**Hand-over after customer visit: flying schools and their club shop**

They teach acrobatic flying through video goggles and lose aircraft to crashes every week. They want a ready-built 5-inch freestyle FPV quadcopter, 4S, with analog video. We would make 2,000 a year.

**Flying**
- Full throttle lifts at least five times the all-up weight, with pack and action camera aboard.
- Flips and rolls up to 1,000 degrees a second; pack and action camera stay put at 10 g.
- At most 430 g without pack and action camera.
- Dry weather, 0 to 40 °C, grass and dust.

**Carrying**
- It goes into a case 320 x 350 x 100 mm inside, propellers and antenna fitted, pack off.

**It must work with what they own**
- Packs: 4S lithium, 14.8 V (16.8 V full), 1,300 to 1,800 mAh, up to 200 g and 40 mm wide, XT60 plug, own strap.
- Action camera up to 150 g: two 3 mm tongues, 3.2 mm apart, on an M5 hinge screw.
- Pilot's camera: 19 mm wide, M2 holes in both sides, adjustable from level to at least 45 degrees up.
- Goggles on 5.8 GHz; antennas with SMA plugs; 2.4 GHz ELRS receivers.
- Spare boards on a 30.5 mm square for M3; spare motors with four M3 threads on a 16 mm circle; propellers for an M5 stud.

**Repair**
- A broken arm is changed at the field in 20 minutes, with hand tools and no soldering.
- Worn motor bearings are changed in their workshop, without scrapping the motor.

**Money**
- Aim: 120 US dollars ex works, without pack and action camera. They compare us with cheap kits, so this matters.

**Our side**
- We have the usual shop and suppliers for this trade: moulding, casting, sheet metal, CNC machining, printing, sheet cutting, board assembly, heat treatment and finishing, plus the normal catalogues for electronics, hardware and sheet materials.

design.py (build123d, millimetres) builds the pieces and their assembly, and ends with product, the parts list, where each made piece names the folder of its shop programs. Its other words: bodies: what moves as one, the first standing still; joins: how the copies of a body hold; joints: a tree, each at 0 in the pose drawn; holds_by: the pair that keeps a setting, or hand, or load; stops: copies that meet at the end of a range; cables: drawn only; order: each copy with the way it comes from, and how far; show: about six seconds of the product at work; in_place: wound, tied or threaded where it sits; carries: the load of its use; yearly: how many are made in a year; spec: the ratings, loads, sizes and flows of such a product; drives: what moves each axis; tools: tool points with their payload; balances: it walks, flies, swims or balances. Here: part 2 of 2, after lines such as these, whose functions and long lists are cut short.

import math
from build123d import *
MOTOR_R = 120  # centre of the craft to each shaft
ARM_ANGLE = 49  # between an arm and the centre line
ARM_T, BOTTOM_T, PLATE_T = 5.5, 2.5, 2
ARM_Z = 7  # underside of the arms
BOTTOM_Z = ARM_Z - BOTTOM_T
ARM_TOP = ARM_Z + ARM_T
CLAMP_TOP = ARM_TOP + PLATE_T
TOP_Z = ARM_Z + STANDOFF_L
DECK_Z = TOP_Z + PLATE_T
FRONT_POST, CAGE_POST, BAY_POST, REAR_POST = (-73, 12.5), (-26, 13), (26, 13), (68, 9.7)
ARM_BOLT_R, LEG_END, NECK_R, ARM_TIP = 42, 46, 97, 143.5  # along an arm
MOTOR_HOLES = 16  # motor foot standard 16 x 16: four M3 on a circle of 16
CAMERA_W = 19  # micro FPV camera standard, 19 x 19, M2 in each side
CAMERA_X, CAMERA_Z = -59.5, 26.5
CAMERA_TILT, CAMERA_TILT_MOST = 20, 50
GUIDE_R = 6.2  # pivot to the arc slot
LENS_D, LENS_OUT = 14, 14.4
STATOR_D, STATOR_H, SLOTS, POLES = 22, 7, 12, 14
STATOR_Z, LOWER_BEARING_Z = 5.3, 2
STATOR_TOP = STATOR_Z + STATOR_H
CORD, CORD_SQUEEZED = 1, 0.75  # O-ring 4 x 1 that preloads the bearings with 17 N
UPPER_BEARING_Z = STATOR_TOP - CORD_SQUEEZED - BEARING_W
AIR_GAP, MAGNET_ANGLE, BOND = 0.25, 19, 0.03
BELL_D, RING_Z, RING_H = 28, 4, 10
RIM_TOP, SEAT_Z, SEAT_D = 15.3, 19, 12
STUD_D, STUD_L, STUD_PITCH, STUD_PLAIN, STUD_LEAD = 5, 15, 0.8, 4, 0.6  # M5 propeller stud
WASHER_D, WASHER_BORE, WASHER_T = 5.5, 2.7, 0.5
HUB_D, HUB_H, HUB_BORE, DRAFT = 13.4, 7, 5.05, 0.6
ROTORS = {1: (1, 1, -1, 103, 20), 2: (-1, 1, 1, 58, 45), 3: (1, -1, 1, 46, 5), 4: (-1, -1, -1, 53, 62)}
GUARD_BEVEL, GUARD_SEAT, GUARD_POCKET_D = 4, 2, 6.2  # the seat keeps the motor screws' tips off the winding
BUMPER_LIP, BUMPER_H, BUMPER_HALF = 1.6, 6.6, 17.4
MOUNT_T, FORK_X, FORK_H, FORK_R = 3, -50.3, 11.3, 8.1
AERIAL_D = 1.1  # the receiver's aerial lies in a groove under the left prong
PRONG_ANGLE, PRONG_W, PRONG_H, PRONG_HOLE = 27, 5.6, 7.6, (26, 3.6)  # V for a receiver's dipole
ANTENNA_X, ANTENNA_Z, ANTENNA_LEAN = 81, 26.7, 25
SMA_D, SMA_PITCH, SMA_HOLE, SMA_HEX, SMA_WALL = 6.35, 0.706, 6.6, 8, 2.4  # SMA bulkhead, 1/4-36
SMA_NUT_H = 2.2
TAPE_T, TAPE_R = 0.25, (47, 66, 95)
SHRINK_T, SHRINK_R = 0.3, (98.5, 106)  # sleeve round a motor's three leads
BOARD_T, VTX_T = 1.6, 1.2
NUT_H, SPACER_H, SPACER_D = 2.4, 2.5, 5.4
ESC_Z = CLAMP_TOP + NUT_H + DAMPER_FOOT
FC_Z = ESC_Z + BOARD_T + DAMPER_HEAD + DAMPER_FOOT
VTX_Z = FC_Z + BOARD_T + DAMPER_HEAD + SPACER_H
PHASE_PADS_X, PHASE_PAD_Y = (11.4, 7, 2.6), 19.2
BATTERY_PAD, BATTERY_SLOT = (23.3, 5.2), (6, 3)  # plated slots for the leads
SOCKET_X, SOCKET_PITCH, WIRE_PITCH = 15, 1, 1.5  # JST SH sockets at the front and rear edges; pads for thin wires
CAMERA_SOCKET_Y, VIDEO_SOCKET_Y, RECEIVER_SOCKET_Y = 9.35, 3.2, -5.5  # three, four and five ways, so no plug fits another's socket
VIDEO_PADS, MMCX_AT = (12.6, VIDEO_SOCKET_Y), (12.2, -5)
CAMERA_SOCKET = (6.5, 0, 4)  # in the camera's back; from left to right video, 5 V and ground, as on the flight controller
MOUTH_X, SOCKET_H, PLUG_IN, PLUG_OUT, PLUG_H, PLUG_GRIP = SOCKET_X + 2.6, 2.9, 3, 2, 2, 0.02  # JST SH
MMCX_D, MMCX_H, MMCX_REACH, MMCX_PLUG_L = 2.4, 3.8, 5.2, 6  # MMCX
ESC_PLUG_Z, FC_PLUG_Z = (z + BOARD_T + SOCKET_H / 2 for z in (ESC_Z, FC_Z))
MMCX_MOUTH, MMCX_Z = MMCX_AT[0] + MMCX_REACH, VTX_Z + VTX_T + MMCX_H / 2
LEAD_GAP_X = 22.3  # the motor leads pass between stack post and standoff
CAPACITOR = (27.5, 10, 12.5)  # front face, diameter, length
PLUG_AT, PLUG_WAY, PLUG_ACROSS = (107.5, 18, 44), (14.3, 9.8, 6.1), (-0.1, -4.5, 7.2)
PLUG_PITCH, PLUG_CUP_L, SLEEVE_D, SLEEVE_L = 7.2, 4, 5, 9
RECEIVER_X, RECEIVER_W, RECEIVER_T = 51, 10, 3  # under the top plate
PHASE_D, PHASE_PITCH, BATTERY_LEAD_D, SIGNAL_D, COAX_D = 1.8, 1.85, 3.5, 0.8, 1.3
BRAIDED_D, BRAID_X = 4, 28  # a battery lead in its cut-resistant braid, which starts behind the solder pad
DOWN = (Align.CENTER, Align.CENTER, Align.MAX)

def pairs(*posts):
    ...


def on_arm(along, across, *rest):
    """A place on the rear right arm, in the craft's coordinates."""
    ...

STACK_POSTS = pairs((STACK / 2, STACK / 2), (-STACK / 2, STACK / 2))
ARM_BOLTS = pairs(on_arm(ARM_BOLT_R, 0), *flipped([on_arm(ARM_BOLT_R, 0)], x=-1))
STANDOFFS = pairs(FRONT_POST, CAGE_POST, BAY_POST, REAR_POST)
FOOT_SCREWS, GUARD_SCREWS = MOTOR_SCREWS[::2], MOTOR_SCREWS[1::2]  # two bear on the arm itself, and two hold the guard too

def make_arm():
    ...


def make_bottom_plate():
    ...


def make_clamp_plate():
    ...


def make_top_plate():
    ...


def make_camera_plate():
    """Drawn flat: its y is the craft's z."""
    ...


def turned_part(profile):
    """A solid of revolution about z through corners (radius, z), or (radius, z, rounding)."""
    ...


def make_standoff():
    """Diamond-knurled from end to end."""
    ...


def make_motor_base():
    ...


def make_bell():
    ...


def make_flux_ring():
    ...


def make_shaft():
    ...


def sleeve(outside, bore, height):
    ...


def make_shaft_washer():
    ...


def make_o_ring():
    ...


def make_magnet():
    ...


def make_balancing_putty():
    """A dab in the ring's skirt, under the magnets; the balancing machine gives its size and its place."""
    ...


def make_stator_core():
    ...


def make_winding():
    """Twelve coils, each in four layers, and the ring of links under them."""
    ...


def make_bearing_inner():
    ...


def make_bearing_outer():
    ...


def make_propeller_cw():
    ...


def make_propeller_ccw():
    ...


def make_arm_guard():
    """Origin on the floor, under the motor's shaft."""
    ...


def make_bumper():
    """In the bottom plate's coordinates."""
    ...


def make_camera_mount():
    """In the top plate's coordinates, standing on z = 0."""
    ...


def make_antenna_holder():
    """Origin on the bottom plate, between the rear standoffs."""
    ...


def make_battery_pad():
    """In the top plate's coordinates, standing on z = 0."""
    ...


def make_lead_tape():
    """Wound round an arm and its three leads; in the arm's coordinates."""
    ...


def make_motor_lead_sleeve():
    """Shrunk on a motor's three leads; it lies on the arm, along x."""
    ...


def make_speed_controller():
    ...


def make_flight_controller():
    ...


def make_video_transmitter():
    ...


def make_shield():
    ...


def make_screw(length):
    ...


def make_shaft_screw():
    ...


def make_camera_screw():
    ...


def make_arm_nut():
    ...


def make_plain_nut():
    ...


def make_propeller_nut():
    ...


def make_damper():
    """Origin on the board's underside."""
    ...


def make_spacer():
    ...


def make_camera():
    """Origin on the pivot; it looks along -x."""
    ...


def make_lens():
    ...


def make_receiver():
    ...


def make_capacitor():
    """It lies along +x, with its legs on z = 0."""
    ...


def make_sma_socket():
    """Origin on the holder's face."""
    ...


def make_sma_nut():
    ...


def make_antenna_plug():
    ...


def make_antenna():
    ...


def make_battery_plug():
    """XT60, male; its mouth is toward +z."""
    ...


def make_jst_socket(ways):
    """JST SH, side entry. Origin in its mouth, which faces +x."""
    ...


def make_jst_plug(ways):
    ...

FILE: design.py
def make_mmcx_socket():
    """Right-angle jack. Origin in its mouth, which faces +z."""
    with BuildPart() as socket:
        Cylinder(1.65, MMCX_REACH, align=DOWN)
        with Locations((0, 0, -MMCX_REACH)):
            Box(MMCX_H, 3.5, 3.5)
        Cylinder(MMCX_D / 2, PLUG_IN, align=DOWN, mode=Mode.SUBTRACT)
    return socket.part


def make_mmcx_plug():
    nose = (MMCX_D + PLUG_GRIP) / 2
    return turned_part([(0, -PLUG_IN), (nose, -PLUG_IN), (nose, 0), (1.7, 0), (1.7, 2.5), (1.1, 3), (1.1, MMCX_PLUG_L), (0, MMCX_PLUG_L)])


def make_lead_sleeve():
    return sleeve(SLEEVE_D, BRAIDED_D + 0.2, SLEEVE_L)


# ================================================================ places
def arm_place(rotor, z=0):
    fore, across = ROTORS[rotor][:2]
    return Location((0, 0, z), (0, 0, math.degrees(math.atan2(across * math.sin(math.radians(ARM_ANGLE)), fore * math.cos(math.radians(ARM_ANGLE))))))


def shaft_at(rotor):
    x, y = on_arm(MOTOR_R, 0)
    return ROTORS[rotor][0] * x, ROTORS[rotor][1] * y


def stator_place(rotor, z=0):
    return arm_place(rotor, ARM_TOP + z) * Pos(MOTOR_R, 0)


def bell_place(rotor, z=0):
    return Location((*shaft_at(rotor), ARM_TOP + z), (0, 0, ROTORS[rotor][4]))


def blade_place(rotor, z):
    return Location((*shaft_at(rotor), ARM_TOP + z), (0, 0, ROTORS[rotor][3]))


FROM_BELOW = Rot(180, 0, 0)
CAMERA_PLACE = Location((CAMERA_X, 0, CAMERA_Z), (0, CAMERA_TILT, 0))
ANTENNA_PLACE = Location((ANTENNA_X, 0, ANTENNA_Z), (0, ANTENNA_LEAN, 0))
PLUG_PLACE = Location(Plane(PLUG_AT, x_dir=Vector(PLUG_WAY).cross(Vector(PLUG_ACROSS)).cross(Vector(PLUG_WAY)), z_dir=PLUG_WAY))
HARNESS_PLACES = [Location((-MOUTH_X, 0, z), (0, 0, 180)) for z in (ESC_PLUG_Z, FC_PLUG_Z)]
CAMERA_PLUG_PLACES = [Location((-MOUTH_X, CAMERA_SOCKET_Y, FC_PLUG_Z), (0, 0, 180)), CAMERA_PLACE * Pos(CAMERA_SOCKET)]
VIDEO_PLACE, RECEIVER_PLACE = (Pos(MOUTH_X, y, FC_PLUG_Z) for y in (VIDEO_SOCKET_Y, RECEIVER_SOCKET_Y))
MMCX_PLACE = Location((MMCX_MOUTH, MMCX_AT[1], MMCX_Z), (0, 90, 0))
CHEEK_Y = CAMERA_W / 2 + PLATE_T

if __name__ == "__main__":
    arm, tape, guard, standoff, camera_plate = make_arm(), make_lead_tape(), make_arm_guard(), make_standoff(), make_camera_plate()
    base, core, winding, inner, outer = make_motor_base(), make_stator_core(), make_winding(), make_bearing_inner(), make_bearing_outer()
    bell, ring, magnet, shaft, washer = make_bell(), make_flux_ring(), make_magnet(), make_shaft(), make_shaft_washer()
    cw, ccw, prop_nut, shaft_screw = make_propeller_cw(), make_propeller_ccw(), make_propeller_nut(), make_shaft_screw()
    screw_8, screw_10, screw_14, screw_35, camera_screw = make_screw(8), make_screw(10), make_screw(14), make_screw(35), make_camera_screw()
    arm_nut, post_nut, stack_nut, damper, spacer = make_arm_nut(), make_plain_nut(), make_plain_nut(), make_damper(), make_spacer()
    o_ring, lead_sleeve, harness_socket, harness_plug = make_o_ring(), make_lead_sleeve(), make_jst_socket(8), make_jst_plug(8)
    putty, motor_lead_sleeve, camera_plug = make_balancing_putty(), make_motor_lead_sleeve(), make_jst_plug(3)
    assembly = Compound(children=[
        Pos(0, 0, BOTTOM_Z) * make_bottom_plate(),  # Bottom plate-1
        *[arm_place(n, ARM_Z + ARM_T / 2) * Rot(0 if ROTORS[n][0] == ROTORS[n][1] else 180, 0, 0) * arm for n in ROTORS],  # Arm
        Pos(0, 0, ARM_TOP) * make_clamp_plate(),  # Clamp plate-1
        *[Pos(x, y, BOTTOM_Z) * FROM_BELOW * screw_14 for x, y in ARM_BOLTS],  # Arm screw
        *[Pos(x, y, CLAMP_TOP) * arm_nut for x, y in ARM_BOLTS],  # Arm nut
        *[Pos(x, y, BOTTOM_Z) * FROM_BELOW * screw_35 for x, y in STACK_POSTS],  # Stack screw
        *[Pos(x, y, CLAMP_TOP) * post_nut for x, y in STACK_POSTS],  # Post nut
        Pos(0, 0, BOTTOM_Z) * make_bumper(),  # Bumper-1
        *[Pos(x, y, ARM_Z) * standoff for x, y in STANDOFFS],  # Standoff
        *[Pos(x, y, BOTTOM_Z - BUMPER_LIP) * FROM_BELOW * screw_10 for x, y in pairs(FRONT_POST)],  # Bumper screw
        *[Pos(x, y, BOTTOM_Z) * FROM_BELOW * screw_8 for x, y in pairs(CAGE_POST, BAY_POST, REAR_POST)],  # Bottom screw
        *[stator_place(n, -ARM_TOP) * guard for n in ROTORS],  # Arm guard
        *[stator_place(n, -ARM_T - GUARD_SEAT) * Pos(x, y) * FROM_BELOW * screw_10 for n in ROTORS for x, y in GUARD_SCREWS],  # Motor screw
        *[stator_place(n, -ARM_T) * Pos(x, y) * FROM_BELOW * screw_8 for n in ROTORS for x, y in FOOT_SCREWS],  # Motor foot screw
        *[arm_place(n, ARM_TOP) * Pos(SHRINK_R[0], 0) * motor_lead_sleeve for n in ROTORS],  # Motor lead sleeve
        *[arm_place(n, ARM_Z + ARM_T / 2) * tape for n in ROTORS],  # Lead tape
        *[stator_place(n) * base for n in ROTORS],  # Motor base
        *[stator_place(n, STATOR_Z) * core for n in ROTORS],  # Stator core
        *[stator_place(n, STATOR_Z) * winding for n in ROTORS],  # Stator winding
        *[stator_place(n, z) * outer for n in ROTORS for z in (LOWER_BEARING_Z, UPPER_BEARING_Z)],  # Bearing outer ring
        *[stator_place(n, z) * inner for n in ROTORS for z in (LOWER_BEARING_Z, UPPER_BEARING_Z)],  # Bearing inner ring
        *[bell_place(n) * bell for n in ROTORS],  # Bell
        *[bell_place(n, RING_Z) * ring for n in ROTORS],  # Flux ring
        *[bell_place(n, STATOR_Z) * Rot(0, 0, k * 360 / POLES - MAGNET_ANGLE / 2) * magnet for n in ROTORS for k in range(POLES)],  # Magnet
        *[bell_place(n) * putty for n in ROTORS],  # Balancing putty
        *[bell_place(n) * shaft for n in ROTORS],  # Shaft
        *[bell_place(n, STATOR_TOP - CORD_SQUEEZED / 2) * o_ring for n in ROTORS],  # O-ring
        *[bell_place(n, LOWER_BEARING_Z - WASHER_T) * washer for n in ROTORS],  # Shaft washer
        *[bell_place(n, LOWER_BEARING_Z - WASHER_T) * FROM_BELOW * shaft_screw for n in ROTORS],  # Shaft screw
        *[blade_place(n, SEAT_Z) * cw for n in (1, 4)],  # Propeller CW
        *[blade_place(n, SEAT_Z) * ccw for n in (2, 3)],  # Propeller CCW
        *[blade_place(n, SEAT_Z + HUB_H) * prop_nut for n in ROTORS],  # Propeller nut
        *[Pos(x, y, z) * damper for z in (ESC_Z, FC_Z) for x, y in STACK_POSTS],  # Damper
        Pos(0, 0, ESC_Z) * make_speed_controller(),  # Speed controller-1
        Pos(CAPACITOR[0], 0, ESC_Z + BOARD_T) * make_capacitor(),  # Capacitor-1
        *[Pos(x, y, VTX_Z - SPACER_H) * spacer for x, y in STACK_POSTS],  # Spacer
        Pos(0, 0, FC_Z) * make_flight_controller(),  # Flight controller-1
        Pos(0, 0, VTX_Z) * make_video_transmitter(),  # Video transmitter-1
        Pos(0, 0, VTX_Z + VTX_T) * make_shield(),  # Shield-1
        *[Pos(x, y, VTX_Z + VTX_T) * stack_nut for x, y in STACK_POSTS],  # Stack nut
        *[place * harness_socket for place in HARNESS_PLACES],  # Harness socket
        *[place * harness_plug for place in HARNESS_PLACES],  # Harness plug
        VIDEO_PLACE * make_jst_socket(4),  # Video socket-1
        VIDEO_PLACE * make_jst_plug(4),  # Video plug-1
        CAMERA_PLUG_PLACES[0] * make_jst_socket(3),  # Camera socket-1
        *[place * camera_plug for place in CAMERA_PLUG_PLACES],  # Camera plug
        RECEIVER_PLACE * make_jst_socket(5),  # Receiver socket-1
        RECEIVER_PLACE * make_jst_plug(5),  # Receiver plug-1
        MMCX_PLACE * make_mmcx_socket(),  # MMCX socket-1
        MMCX_PLACE * make_mmcx_plug(),  # MMCX plug-1
        Pos(RECEIVER_X, 0, TOP_Z - RECEIVER_T) * make_receiver(),  # Receiver-1
        *[Location((0, y, 0), (90, 0, 0)) * camera_plate for y in (CHEEK_Y, -CAMERA_W / 2)],  # Camera plate
        CAMERA_PLACE * make_camera(),  # Camera-1
        CAMERA_PLACE * Location((0.9 - LENS_OUT, 0, 0), (0, -90, 0)) * make_lens(),  # Lens-1
        *[CAMERA_PLACE * Location((0, side * CHEEK_Y, z), (-90 * side, 0, 0)) * camera_screw for side, z in ((1, 0), (-1, 0), (1, GUIDE_R))],  # Camera screw
        Pos(REAR_POST[0], 0, ARM_Z) * make_antenna_holder(),  # Antenna holder-1
        ANTENNA_PLACE * make_sma_socket(),  # SMA socket-1
        ANTENNA_PLACE * make_sma_nut(),  # SMA nut-1
        ANTENNA_PLACE * make_antenna_plug(),  # Antenna plug-1
        ANTENNA_PLACE * make_antenna(),  # Antenna-1
        PLUG_PLACE * make_battery_plug(),  # Battery plug-1
        *[PLUG_PLACE * Pos(side * PLUG_PITCH / 2, 0, -SLEEVE_L) * lead_sleeve for side in (1, -1)],  # Lead sleeve
        Pos(0, 0, TOP_Z) * make_top_plate(),  # Top plate-1
        Pos(0, 0, DECK_Z) * make_camera_mount(),  # Camera mount-1
        Pos(0, 0, DECK_Z) * make_battery_pad(),  # Battery pad-1
        *[Pos(x, y, DECK_Z + MOUNT_T) * screw_10 for x, y in pairs(FRONT_POST, CAGE_POST)],  # Mount screw
        *[Pos(x, y, DECK_Z) * screw_8 for x, y in pairs(BAY_POST, REAR_POST)],  # Top screw
    ])


# ================================================================ cables
def cable(d, finish, corners, last="frame"):
    """A lead along straight runs, bent round each corner at three diameters' radius; its last run may lie on another body."""
    corners = [Vector(c) for c in corners]
    ways = [(b - a).normalized() for a, b in zip(corners, corners[1:])]
    points = [(corners[0], ways[0])]
    for corner, into, out in zip(corners[1:], ways, ways[1:]):
        half = math.radians(into.get_angle(out)) / 2
        reach = max(3 * d * math.tan(half), d)
        points.append((corner - into * reach, into))
        if half > 0.5:
            points.append((corner + (out - into).normalized() * reach * math.tan(half / 2), (into + out).normalized()))
        points.append((corner + out * reach, out))
    points.append((corners[-1], ways[-1]))
    through = []
    for k, (point, way) in enumerate(points):
        run = (point - points[k - 1][0]).dot(way) if k else d
        assert run > -0.05, f"no room for a bend at {point}"
        if run > 0.2:
            through.append([last if k >= len(points) - 2 else "frame", [round(v, 2) for v in point], [round(v, 3) for v in way]])
    return {"d": d, "finish": finish, "through": through}


def phase_lead(rotor, k):
    """From the winding, under the motor's ring, along the arm and round the stack post to its pad, where its tinned end lies."""
    side, lie, on_pad = (-1, 1, 0)[k] * PHASE_PITCH, ARM_TOP + PHASE_D / 2 + SHRINK_T, ESC_Z + BOARD_T + PHASE_D / 2
    in_tape, by_nut = ((-4.2, 14.4), (-2.2, 15.4), (-3.6, 16.1))[k], ((-6.7, 15.5), (-4.7, 16.1), (-5.8, 17.5))[k]
    in_gap, turn_y, turn_z = ESC_Z + 2.1 + 1.9 * k, 10.7 - 1.9 * k, ESC_Z + 3.8
    corners = [on_arm(MOTOR_R - 7.5, side, ARM_TOP + 3.3), on_arm(MOTOR_R - 10, side, lie), on_arm(TAPE_R[1] + 4, side, lie), on_arm(TAPE_R[0] + 1, *in_tape),
               on_arm(ARM_BOLT_R, *by_nut), (LEAD_GAP_X, 19.8, in_gap - 0.4), (LEAD_GAP_X, turn_y, in_gap + 0.4), (PHASE_PADS_X[k], turn_y, turn_z),
               (PHASE_PADS_X[k], PHASE_PAD_Y - 1.4, on_pad + 0.5)]
    tinned = [corners[-1], (PHASE_PADS_X[k], PHASE_PAD_Y + 1.2, on_pad)]
    fore, across = ROTORS[rotor][:2]
    return [cable(PHASE_D, finish, [(fore * x, across * y, z) for x, y, z in run]) for finish, run in (("black rubber", corners), ("chrome", tinned))]


def battery_lead(side, finish):
    """Its colour shows beside the pad; from there to the plug it lies in an aramid braid."""
    x, y = BATTERY_PAD[0], side * (BATTERY_PAD[1] + 1.8)
    bare_z, braid_z = (ESC_Z + BOARD_T + d / 2 for d in (BATTERY_LEAD_D, BRAIDED_D))
    end, before = ((PLUG_PLACE * Pos(-side * PLUG_PITCH / 2, 0, -back)).position for back in (PLUG_CUP_L, SLEEVE_L + 4.5))
    braided = [(BRAID_X, y, braid_z), (45, y, braid_z), (REAR_POST[0], 2.2 + side * 2, 36.1 - side * 0.7), (80, 6.4 + side * 1.8, 38.6 - side * 1.4), before, end]
    return [cable(BATTERY_LEAD_D, finish, [(x, y, bare_z), (BRAID_X, y, bare_z)]), cable(BRAIDED_D, "#d8b040 rubber", braided)]


def harness(colours, path, final=SOCKET_PITCH, last="frame"):
    """Thin wires side by side from left to right, which fan out to the pitch of their final end. Black is ground, on the flight controller's pin 1."""
    pitches = [*[SOCKET_PITCH] * (len(path) - 1), final]
    return [cable(SIGNAL_D, f"{colour} plastic", [Vector(p) + Vector(0, pitch * (k - (len(colours) - 1) / 2)) for p, pitch in zip(path, pitches)], last)
            for k, colour in enumerate(colours)]


WIRE_X, LOOP_X = MOUTH_X + PLUG_OUT, MOUTH_X + PLUG_OUT + 3.6
VTX_WIRE_Z, RECEIVER_Z = VTX_Z + VTX_T + SIGNAL_D / 2, TOP_Z - RECEIVER_T / 2
CAMERA_BACK = [(CAMERA_PLUG_PLACES[1] * Pos(PLUG_OUT + x, 0)).position for x in (4, 0)]
AERIAL_END = [(Location((REAR_POST[0], -REAR_POST[1], ARM_Z + AERIAL_D / 2), (0, 0, -PRONG_ANGLE)) * Pos(x, 0, z)).position
              for x, z in ((8, -1.7), (14, 0), (30, 0))]
PIGTAIL_END = [(ANTENNA_PLACE * Pos(0, 0, z)).position for z in (-14.2, -11)]


def copies(name, *numbers):
    return [f"{name}-{n}" for n in numbers]


def magnets(n):
    return copies("Magnet", *range((n - 1) * POLES + 1, n * POLES + 1))


def propeller_of(n):
    return {1: "Propeller CW-1", 4: "Propeller CW-2", 2: "Propeller CCW-1", 3: "Propeller CCW-2"}[n]


def put(names, way=(0, 0, 1), travel=45):
    return {"put": names, "from": [round(v, 4) for v in way], "travel": travel}


def thread(male, d, pitch, start, end):
    return {"male": male, "d": d, "pitch": pitch, "from": list(start), "to": list(end)}


BELOW, FOUR, EIGHT = (0, 0, -1), range(1, 5), range(1, 9)
CAMERA_BACK_WAY = (CAMERA_BACK[0] - CAMERA_BACK[1]).normalized()
ANTENNA_WAY = Vector(math.sin(math.radians(ANTENNA_LEAN)), 0, math.cos(math.radians(ANTENNA_LEAN)))


def motor_steps(n):
    lower, upper = ([f"Bearing outer ring-{k}", f"Bearing inner ring-{k}"] for k in (2 * n - 1, 2 * n))
    # The finished rotor is spun on the balancing machine, and putty brings it to grade G6.3: 0.04 g mm at 35,500 rpm.
    rotor = [put([f"Bell-{n}"]), put([f"Shaft-{n}"], BELOW, 20), put([f"Flux ring-{n}"], BELOW, 20), put(magnets(n), BELOW, 20),
             {"put": [f"Balancing putty-{n}"], "in_place": "poured"}, put([f"O-ring-{n}"], BELOW, 20)]
    return [{"group": f"rotor {n}", "steps": rotor},
            {"group": f"motor {n}", "steps": [put([f"Motor base-{n}"]), put(lower, BELOW, 15), put(upper), put([f"Stator core-{n}", f"Stator winding-{n}"]),
                                              put([f"@rotor {n}"]), put([f"Shaft washer-{n}"], BELOW, 10), put([f"Shaft screw-{n}"], BELOW, 12)]}]


CARBON = {"material": "phenolic laminate", "finish": "#26262a plastic"}
PRINTED = {"material": "PETG", "finish": "#1679f0 plastic"}
ANODISED = {"material": "aluminium 7075-T6", "finish": "#1591e6 anodised"}
CLEAR_BLUE = {"material": "PC", "finish": "#45d3f0 plastic"}
STATOR = "wound stator 2207, 12 slots, 2400 KV, 16.8 V 32 A"
FPV_CAMERA = "micro FPV camera 19 x 19, 1200 lines, 2.1 mm lens, brass M2 inserts, 5 V 0.6 W"
FPV_ANTENNA = "5.8 GHz circular-polarised antenna, SMA male"

product = {
    "name": "5-inch freestyle FPV quadcopter",
    "yearly": 2000,
    "pieces": {
        "Bottom plate": {"folder": "bottom_plate", **CARBON},
        "Arm": {"folder": "arm", **CARBON},
        "Clamp plate": {"folder": "clamp_plate", **CARBON},
        "Top plate": {"folder": "top_plate", **CARBON},
        "Camera plate": {"folder": "camera_plate", **CARBON},
        "Standoff": {"folder": "standoff", "material": "aluminium 6061-T6", "finish": "#2f6fe0 anodised"},
        "Bumper": {"folder": "bumper", **PRINTED},
        "Arm guard": {"folder": "arm_guard", **PRINTED},
        "Camera mount": {"folder": "camera_mount", **PRINTED},
        "Antenna holder": {"folder": "antenna_holder", **PRINTED},
        "Battery pad": {"folder": "battery_pad", "material": "rubber", "finish": "#38363a rubber"},
        "Motor base": {"folder": "motor_base", **ANODISED},
        "Bell": {"folder": "bell", **ANODISED},
        "Flux ring": {"folder": "flux_ring", "material": "mild steel S235", "finish": "black paint"},
        "Shaft": {"folder": "shaft", "material": "stainless steel 420", "finish": "stainless steel"},
        "Shaft washer": {"folder": "shaft_washer", "material": "brass C260", "finish": "brass"},
        "Propeller CW": {"folder": "propeller_cw", **CLEAR_BLUE},
        "Propeller CCW": {"folder": "propeller_ccw", **CLEAR_BLUE},

        "Speed controller": {"folder": "speed_controller", "material": "FR4", "finish": "black plastic"},
        "Flight controller": {"folder": "flight_controller", "material": "FR4", "finish": "black plastic"},
        "Video transmitter": {"folder": "video_transmitter", "material": "FR4", "finish": "black plastic"},
        "Shield": {"bought": "RF shield can 19 x 20 x 2.6", "material": "nickel silver", "finish": "#3a383c paint", "grams": 1},
        "Stator core": {"bought": STATOR, "material": "electrical steel M270-35A", "finish": "#30483c paint", "grams": 8.2},
        "Stator winding": {"bought": STATOR, "material": "copper", "finish": "copper", "grams": 4.8},
        "Magnet": {"bought": "arc magnet N52H, 7 x 4 x 1.8", "material": "neodymium", "finish": "nickel", "grams": 0.38},
        "Balancing putty": {"bought": "two-part epoxy balancing putty", "material": "resin", "finish": "#4a78c8 plastic", "grams": 0.01},
        "Bearing outer ring": {"bought": "BEARING 684"},
        "Bearing inner ring": {"bought": "BEARING 684"},
        "O-ring": {"bought": "ORING 4x1"},
        "Shaft screw": {"bought": "ISO7380 M2.5x4"},
        "Arm screw": {"bought": "ISO7380 M3x14", "finish": "blackened steel"},
        "Stack screw": {"bought": "ISO7380 M3x35", "finish": "blackened steel"},
        "Motor screw": {"bought": "ISO7380 M3x10", "finish": "blackened steel"},
        "Motor foot screw": {"bought": "ISO7380 M3x8", "finish": "blackened steel"},
        "Bumper screw": {"bought": "ISO7380 M3x10", "finish": "blackened steel"},
        "Mount screw": {"bought": "ISO7380 M3x10", "finish": "blackened steel"},
        "Bottom screw": {"bought": "ISO7380 M3x8", "finish": "blackened steel"},
        "Top screw": {"bought": "ISO7380 M3x8", "finish": "blackened steel"},
        "Camera screw": {"bought": "small-head cross screw M2 x 5 with thread-lock patch", "material": "steel", "finish": "blackened steel", "grams": 0.2,
                         "threads": [thread(True, 2, 0.4, (0, 0, 0), (0, 0, -5))]},
        "Arm nut": {"bought": "ISO10511 M3", "finish": "zinc steel"},
        "Post nut": {"bought": "ISO4032 M3", "finish": "zinc steel"},
        "Stack nut": {"bought": "self-locking nylon hexagon nut M3", "material": "PA6", "finish": "black plastic", "grams": 0.05,
                      "threads": [thread(False, 3, 0.5, (0, 0, 0), (0, 0, NUT_H))]},
        "Propeller nut": {"bought": "flanged nylon-insert lock nut M5, DIN 6926", "material": "steel", "finish": "chrome", "grams": 2.1,
                          "threads": [thread(False, STUD_D, STUD_PITCH, (0, 0, 0), (0, 0, 7.1))]},
        "Damper": {"bought": "stack grommet M3 x 8 for a 4 mm hole", "material": "silicone", "finish": "#2a48d8 plastic", "grams": 0.13},
        "Spacer": {"bought": "spacer sleeve M3 x 2.5", "material": "PA6", "finish": "#2a48d8 plastic", "grams": 0.05},
        "Lead tape": {"bought": "acetate cloth tape, 48 wide", "material": "fabric", "finish": "#2e2c2e rubber", "grams": 0.5},
        "Motor lead sleeve": {"bought": "heat-shrink sleeve 5 x 7.5", "material": "rubber", "finish": "black rubber", "grams": 0.04},
        "Capacitor": {"bought": "polymer electrolytic capacitor 470 uF 35 V, 10 x 12.5", "material": "aluminium", "finish": "black plastic", "grams": 1.5},
        "Receiver": {"bought": "ELRS 2.4 GHz receiver with coaxial wire aerial, sleeved, 3.6 to 5.5 V 0.3 W", "material": "FR4", "finish": "black plastic", "grams": 0.6},
        "Camera": {"bought": FPV_CAMERA, "material": "ABS", "finish": "black plastic", "grams": 5.7,
                   "threads": [thread(False, 2, 0.4, (0, side * CAMERA_W / 2, z), (0, side * (CAMERA_W / 2 - 4), z)) for side in (1, -1) for z in (0, GUIDE_R)]},
        "Lens": {"bought": FPV_CAMERA, "material": "glass", "finish": "#1c1c48 plastic", "grams": 0.2},
        "SMA socket": {"bought": "SMA bulkhead crimp socket", "material": "brass", "finish": "gold", "grams": 2.6,
                       "threads": [thread(True, SMA_D, SMA_PITCH, (0, 0, -SMA_WALL), (0, 0, 8.5))]},
        "SMA nut": {"bought": "SMA panel nut 1/4-36 with washer", "material": "brass", "finish": "gold", "grams": 0.5,
                    "threads": [thread(False, SMA_D, SMA_PITCH, (0, 0, 0), (0, 0, SMA_NUT_H))]},
        "Antenna plug": {"bought": FPV_ANTENNA, "material": "brass", "finish": "gold", "grams": 2.6, "threads": [thread(False, SMA_D, SMA_PITCH, (0, 0, 3.8), (0, 0, 8.5))]},
        "Antenna": {"bought": FPV_ANTENNA, "material": "ABS", "finish": "black plastic", "grams": 4.6},
        "Battery plug": {"bought": "XT60 battery plug, male, 60 A", "material": "PA6", "finish": "#f5bd14 plastic", "grams": 3.5},
        "Lead sleeve": {"bought": "heat-shrink sleeve 5 x 9", "material": "rubber", "finish": "black rubber", "grams": 0.06},
        "Harness socket": {"bought": "JST SM08B-SRSS-TB socket", "material": "PA6", "finish": "white plastic", "grams": 0.13},
        "Video socket": {"bought": "JST SM04B-SRSS-TB socket", "material": "PA6", "finish": "white plastic", "grams": 0.08},
        "Camera socket": {"bought": "JST SM03B-SRSS-TB socket", "material": "PA6", "finish": "white plastic", "grams": 0.07},
        "Receiver socket": {"bought": "JST SM05B-SRSS-TB socket", "material": "PA6", "finish": "white plastic", "grams": 0.09},
        "MMCX socket": {"bought": "right-angle MMCX jack, surface mount", "material": "brass", "finish": "gold", "grams": 0.5},
        "Harness plug": {"bought": "JST SHR-08V-S plug", "material": "PA6", "finish": "white plastic", "grams": 0.1},
        "Video plug": {"bought": "JST SHR-04V-S plug", "material": "PA6", "finish": "white plastic", "grams": 0.05},
        "Camera plug": {"bought": "JST SHR-03V-S plug", "material": "PA6", "finish": "white plastic", "grams": 0.04},
        "Receiver plug": {"bought": "JST SHR-05V-S plug", "material": "PA6", "finish": "white plastic", "grams": 0.06},
        "MMCX plug": {"bought": "straight MMCX crimp plug", "material": "brass", "finish": "gold", "grams": 0.35},
    },
    "bodies": {
        "frame": ["Bottom plate-1"],
        **{f"rotor {n}": [f"Bell-{n}", f"Flux ring-{n}", f"Shaft-{n}", f"O-ring-{n}", f"Shaft washer-{n}", f"Shaft screw-{n}", f"Propeller nut-{n}", propeller_of(n),
                          f"Balancing putty-{n}", *copies("Bearing inner ring", 2 * n - 1, 2 * n), *magnets(n)] for n in ROTORS},
        "camera": ["Camera-1", "Lens-1", "Camera plug-2", *copies("Camera screw", 1, 2, 3)],
    },
    "joins": [
        *[[f"Bearing outer ring-{k}", f"Motor base-{(k + 1) // 2}", "press"] for k in EIGHT],  # up to the shoulder, wet with high-temperature retaining compound
        *[[f"Stator core-{n}", f"Motor base-{n}", "glue"] for n in ROTORS],
        *[[f"Shaft-{n}", f"Bell-{n}", "press"] for n in ROTORS],
        *[[f"Shaft screw-{n}", f"Shaft-{n}", "glue"] for n in ROTORS],  # removable thread lock
        *[[f"Flux ring-{n}", f"Bell-{n}", "press"] for n in ROTORS],  # up to its shoulder, wet with the magnets' glue
        *[[f"Balancing putty-{n}", f"Flux ring-{n}", "glue"] for n in ROTORS],
        *[[magnet, f"Flux ring-{n}", "glue"] for n in ROTORS for magnet in magnets(n)],
        *[[f"Lead tape-{n}", f"Arm-{n}", "glue"] for n in ROTORS],
        *[["Antenna holder-1", f"Standoff-{k}", "press"] for k in (7, 8)],  # slit sleeves on the knurl; a hand slides them with 60 N
        *[[name, "Battery plug-1", "press"] for name in copies("Lead sleeve", 1, 2)],  # shrunk on with hot air
        ["Lens-1", "Camera-1", "glue"],  # the camera comes with its lens in the barrel
        ["Battery pad-1", "Top plate-1", "glue"],
        ["Receiver-1", "Top plate-1", "glue"],  # double-sided foam tape
        ["Capacitor-1", "Speed controller-1", "solder"], ["Capacitor-1", "Speed controller-1", "glue"],  # silicone along both horns takes the load off its legs and, once the leads are on, holds the front ends of their braid
        ["Harness socket-1", "Speed controller-1", "solder"], ["Harness socket-2", "Flight controller-1", "solder"],
        *[[f"{kind} socket-1", "Flight controller-1", "solder"] for kind in ("Video", "Camera", "Receiver")], ["MMCX socket-1", "Video transmitter-1", "solder"],
        *[[f"{kind} plug-1", f"{kind} socket-1", "press"] for kind in ("Harness", "Video", "Camera", "Receiver", "MMCX")],  # they unplug by hand
        ["Harness plug-2", "Harness socket-2", "press"], ["Camera plug-2", "Camera-1", "press"],
        ["Shield-1", "Video transmitter-1", "solder"],
    ],
    "joints": [
        *[{"name": f"rotor {n}", "type": "hinge", "on": "frame", "moves": f"rotor {n}", "at": [*shaft_at(n), ARM_TOP + STATOR_Z], "axis": [0, 0, ROTORS[n][2]]} for n in ROTORS],
        {"name": "camera tilt", "type": "hinge", "on": "frame", "moves": "camera", "at": [CAMERA_X, 0, CAMERA_Z], "axis": [0, 1, 0],
         "range": [-CAMERA_TILT, CAMERA_TILT_MOST - CAMERA_TILT], "holds_by": ["Camera-1", "Camera plate-1"]},
    ],
    "stops": [{"joint": "camera tilt", "at": end - CAMERA_TILT, "between": ["Camera screw-3", "Camera plate-1"]} for end in (0, CAMERA_TILT_MOST)],  # right guide screw
    # 2400 KV gives 0.004 N m an ampere: 32 A rated, 40 A peak, and 35,500 rpm unloaded at 14.8 V.
    "drives": [{"joint": f"rotor {n}", "by": [f"Stator winding-{n}", f"Flux ring-{n}"], "rated": 0.127, "peak": 0.16, "speed": 35500 * 6, "brake": False} for n in ROTORS],
    "tools": [{"on": "Camera mount-1", "at": [FORK_X, 0, DECK_Z + FORK_H], "payload_kg": 0.15}],
    "balances": True,
    # Battery rail: 4S pack, 14.8 V (16.8 V full), XT60 and two 14 AWG leads in aramid braid to the speed controller, 128 A in bursts. The capacitor and a surge diode guard it.
    # Motors 1 to 4: one bridge each on the speed controller, three 20 AWG leads, 32 A. It senses their back EMF and brakes them electrically.
    # A hard flight takes 12 A rms a motor. At 32 A each the board loses 26 W hot (MOSFETs 12, copper 12, shunts 2); with 9 J/K and 0.26 W/K
    # it would rise 77 K in the 51 s that an 1,800 mAh pack then lasts, and 108 K at 40 A. The shunts let the flight controller limit the current:
    # after a short burst it cuts the four motors back to 60 A together.
    # Eight-way harness to the flight controller: battery rail 1 A, ground, four throttle signals, the speed controller's 5 V and the current signal.
    # 10 V rail, 1 A, from the flight controller: video transmitter, four wires. Its pigtail goes to the SMA socket.
    # 5 V rail, 1 A, from the flight controller: camera, three wires. 3.3 V rail, 0.3 A: processor and gyro.
    # 4.5 V rail, 0.5 A: receiver, four wires. Its coaxial aerial leaves the frame along the left prong of the antenna holder.
    # Stop: the radio's arming switch, or a lost link, cuts all four throttles; pulling the XT60 isolates the pack. There is no fuse.
    "cables": [
        *[run for n in ROTORS for k in range(3) for run in phase_lead(n, k)],
        *battery_lead(1, "#d4202c plastic"), *battery_lead(-1, "black rubber"),
        *harness(("white", "red", "white", "white", "yellow", "yellow", "red", "black"),
                 [(-WIRE_X, 0, ESC_PLUG_Z), (-LOOP_X, 0, ESC_PLUG_Z), (-LOOP_X, 0, FC_PLUG_Z), (-WIRE_X, 0, FC_PLUG_Z)]),
        *harness(("yellow", "red", "black"),
                 [(-WIRE_X, CAMERA_SOCKET_Y, FC_PLUG_Z), (-21.5, CAMERA_SOCKET_Y, FC_PLUG_Z), (-28, 5, 29), (-34, 0, 19), (-40, 0, 20), *CAMERA_BACK], last="camera"),
        *harness(("black", "red", "white", "yellow"),
                 [(WIRE_X, RECEIVER_SOCKET_Y - SOCKET_PITCH / 2, FC_PLUG_Z), (23, RECEIVER_SOCKET_Y - SOCKET_PITCH / 2, FC_PLUG_Z), (29, -1.5, 33.5), (38, 0, RECEIVER_Z),
                  (RECEIVER_X - RECEIVER_W / 2, 0, RECEIVER_Z)]),
        cable(AERIAL_D, "black rubber", [(RECEIVER_X + RECEIVER_W / 2, -3.5, RECEIVER_Z), (63.5, -4, RECEIVER_Z), (63.5, -4, 25), (64, -2.2, 16), (74, -2.2, 16), (73, -2.2, 5.8),
                                         *AERIAL_END]),
        *harness(("black", "red", "yellow", "white"),
                 [(WIRE_X, VIDEO_SOCKET_Y, FC_PLUG_Z), (LOOP_X, VIDEO_SOCKET_Y, FC_PLUG_Z), (LOOP_X, VIDEO_SOCKET_Y, VTX_WIRE_Z), (*VIDEO_PADS, VTX_WIRE_Z)], final=WIRE_PITCH),
        cable(COAX_D, "black rubber", [(MMCX_MOUTH + MMCX_PLUG_L, MMCX_AT[1], MMCX_Z), (28.5, MMCX_AT[1], MMCX_Z), (35, -11, 29), (42, -12, 23), (54, -6, 18), (63, 0, 14.4), *PIGTAIL_END]),
    ],
    "order": [
        *[step for n in ROTORS for step in motor_steps(n)],
        {"group": "camera cage", "steps": [put(["Camera-1", "Lens-1"]), put(["Camera plate-1"], (0, 1, 0), 20), put(["Camera plate-2"], (0, -1, 0), 20),
                                           put(copies("Camera screw", 1, 3), (0, 1, 0), 15), put(["Camera screw-2"], (0, -1, 0), 15), put(["Camera plug-2"], CAMERA_BACK_WAY, 6)]},
        {"group": "tail", "steps": [put(["Antenna holder-1"]), put(["SMA socket-1"], -ANTENNA_WAY), put(["SMA nut-1"], ANTENNA_WAY, 15)]},
        {"group": "power board", "steps": [put(["Speed controller-1"]), put(["Harness socket-1", "Capacitor-1"]), put(copies("Damper", *FOUR), BELOW, 10)]},
        {"group": "control board", "steps": [put(["Flight controller-1"]), put(["Harness socket-2", "Video socket-1", "Camera socket-1", "Receiver socket-1"]),
                                             *[put([f"Damper-{k}"], Vector(post).normalized(), 8) for k, post in enumerate(STACK_POSTS, 5)],
                                             put(["Camera plug-1"], (-1, 0, 0), 6)]},
        {"group": "deck", "steps": [put(["Top plate-1"]), put(["Receiver-1"], BELOW, 10)]},
        {"group": "video board", "steps": [put(["Video transmitter-1"]), put(["Shield-1", "MMCX socket-1"])]},
        # Motor screws, standoff screws and post nuts go in with removable thread lock.
        put(["Bottom plate-1"]), put(copies("Arm", 1, 2)), put(copies("Arm", 3, 4)), put(["Clamp plate-1"]),
        put(copies("Arm screw", *FOUR), BELOW, 20), put(copies("Arm nut", *FOUR)), put(copies("Stack screw", *FOUR), BELOW), put(copies("Post nut", *FOUR)),
        put(["Bumper-1"], (-1, 0, 0), 15), put(copies("Standoff", *EIGHT)), put(copies("Bumper screw", 1, 2), BELOW, 15), put(copies("Bottom screw", *range(1, 7)), BELOW, 15),
        *[put([f"@motor {n}"]) for n in ROTORS], put(copies("Motor lead sleeve", *FOUR)), put(copies("Motor foot screw", *EIGHT), BELOW, 20),
        put(copies("Arm guard", *FOUR), BELOW, 15), put(copies("Motor screw", *EIGHT), BELOW, 20),
        put(["@power board"]), {"put": copies("Lead tape", *FOUR), "in_place": "wound"},
        put(["Battery plug-1"], Vector(PLUG_WAY).normalized(), 20), put(copies("Lead sleeve", 1, 2), -Vector(PLUG_WAY).normalized(), 6),
        # The stack nuts lock by their own tight thread, half a turn past touching the video transmitter, so the grommets stay soft.
        put(["@control board"]), put(copies("Spacer", *FOUR)), put(["@video board"]), put(copies("Stack nut", *FOUR)),
        put(copies("Harness plug", 1, 2), (-1, 0, 0), 6), put(["Video plug-1", "Receiver plug-1", "MMCX plug-1"], (1, 0, 0), 6),
        put(["@camera cage"]), put(["@tail"]),
        put(["@deck"]), put(["Camera mount-1"]), put(copies("Mount screw", *FOUR)), put(copies("Top screw", *FOUR)), put(["Battery pad-1"]),
        put(["Antenna plug-1", "Antenna-1"], ANTENNA_WAY, 15), put([propeller_of(n) for n in ROTORS]), put(copies("Propeller nut", *FOUR)),
    ],
    "show": [
        {"move": {"camera tilt": -CAMERA_TILT}, "seconds": 0.7},
        {"move": {"camera tilt": 20}, "seconds": 0.8},
        {"move": {f"rotor {n}": 360 for n in ROTORS}, "seconds": 1.2},
        {"move": {f"rotor {n}": 2520 for n in ROTORS}, "seconds": 2, "steady": True},
        {"move": {f"rotor {n}": 3960 if ROTORS[n][0] < 0 else 4680 for n in ROTORS}, "seconds": 1.5, "steady": True},
    ],
    "carries": [{"on": ["Battery pad-1"], "newtons": 20}],  # a 200 g pack at 10 g
    "spec": {"grams": 376, "volts": 14.8, "loads": [{"on": f"Motor base-{n}", "newtons": 13, "way": [0, 0, 1]} for n in ROTORS],
             "mates": [[name, f"PCD {MOTOR_HOLES}"] for name in ("Motor base-1", "Arm-1")]},
}
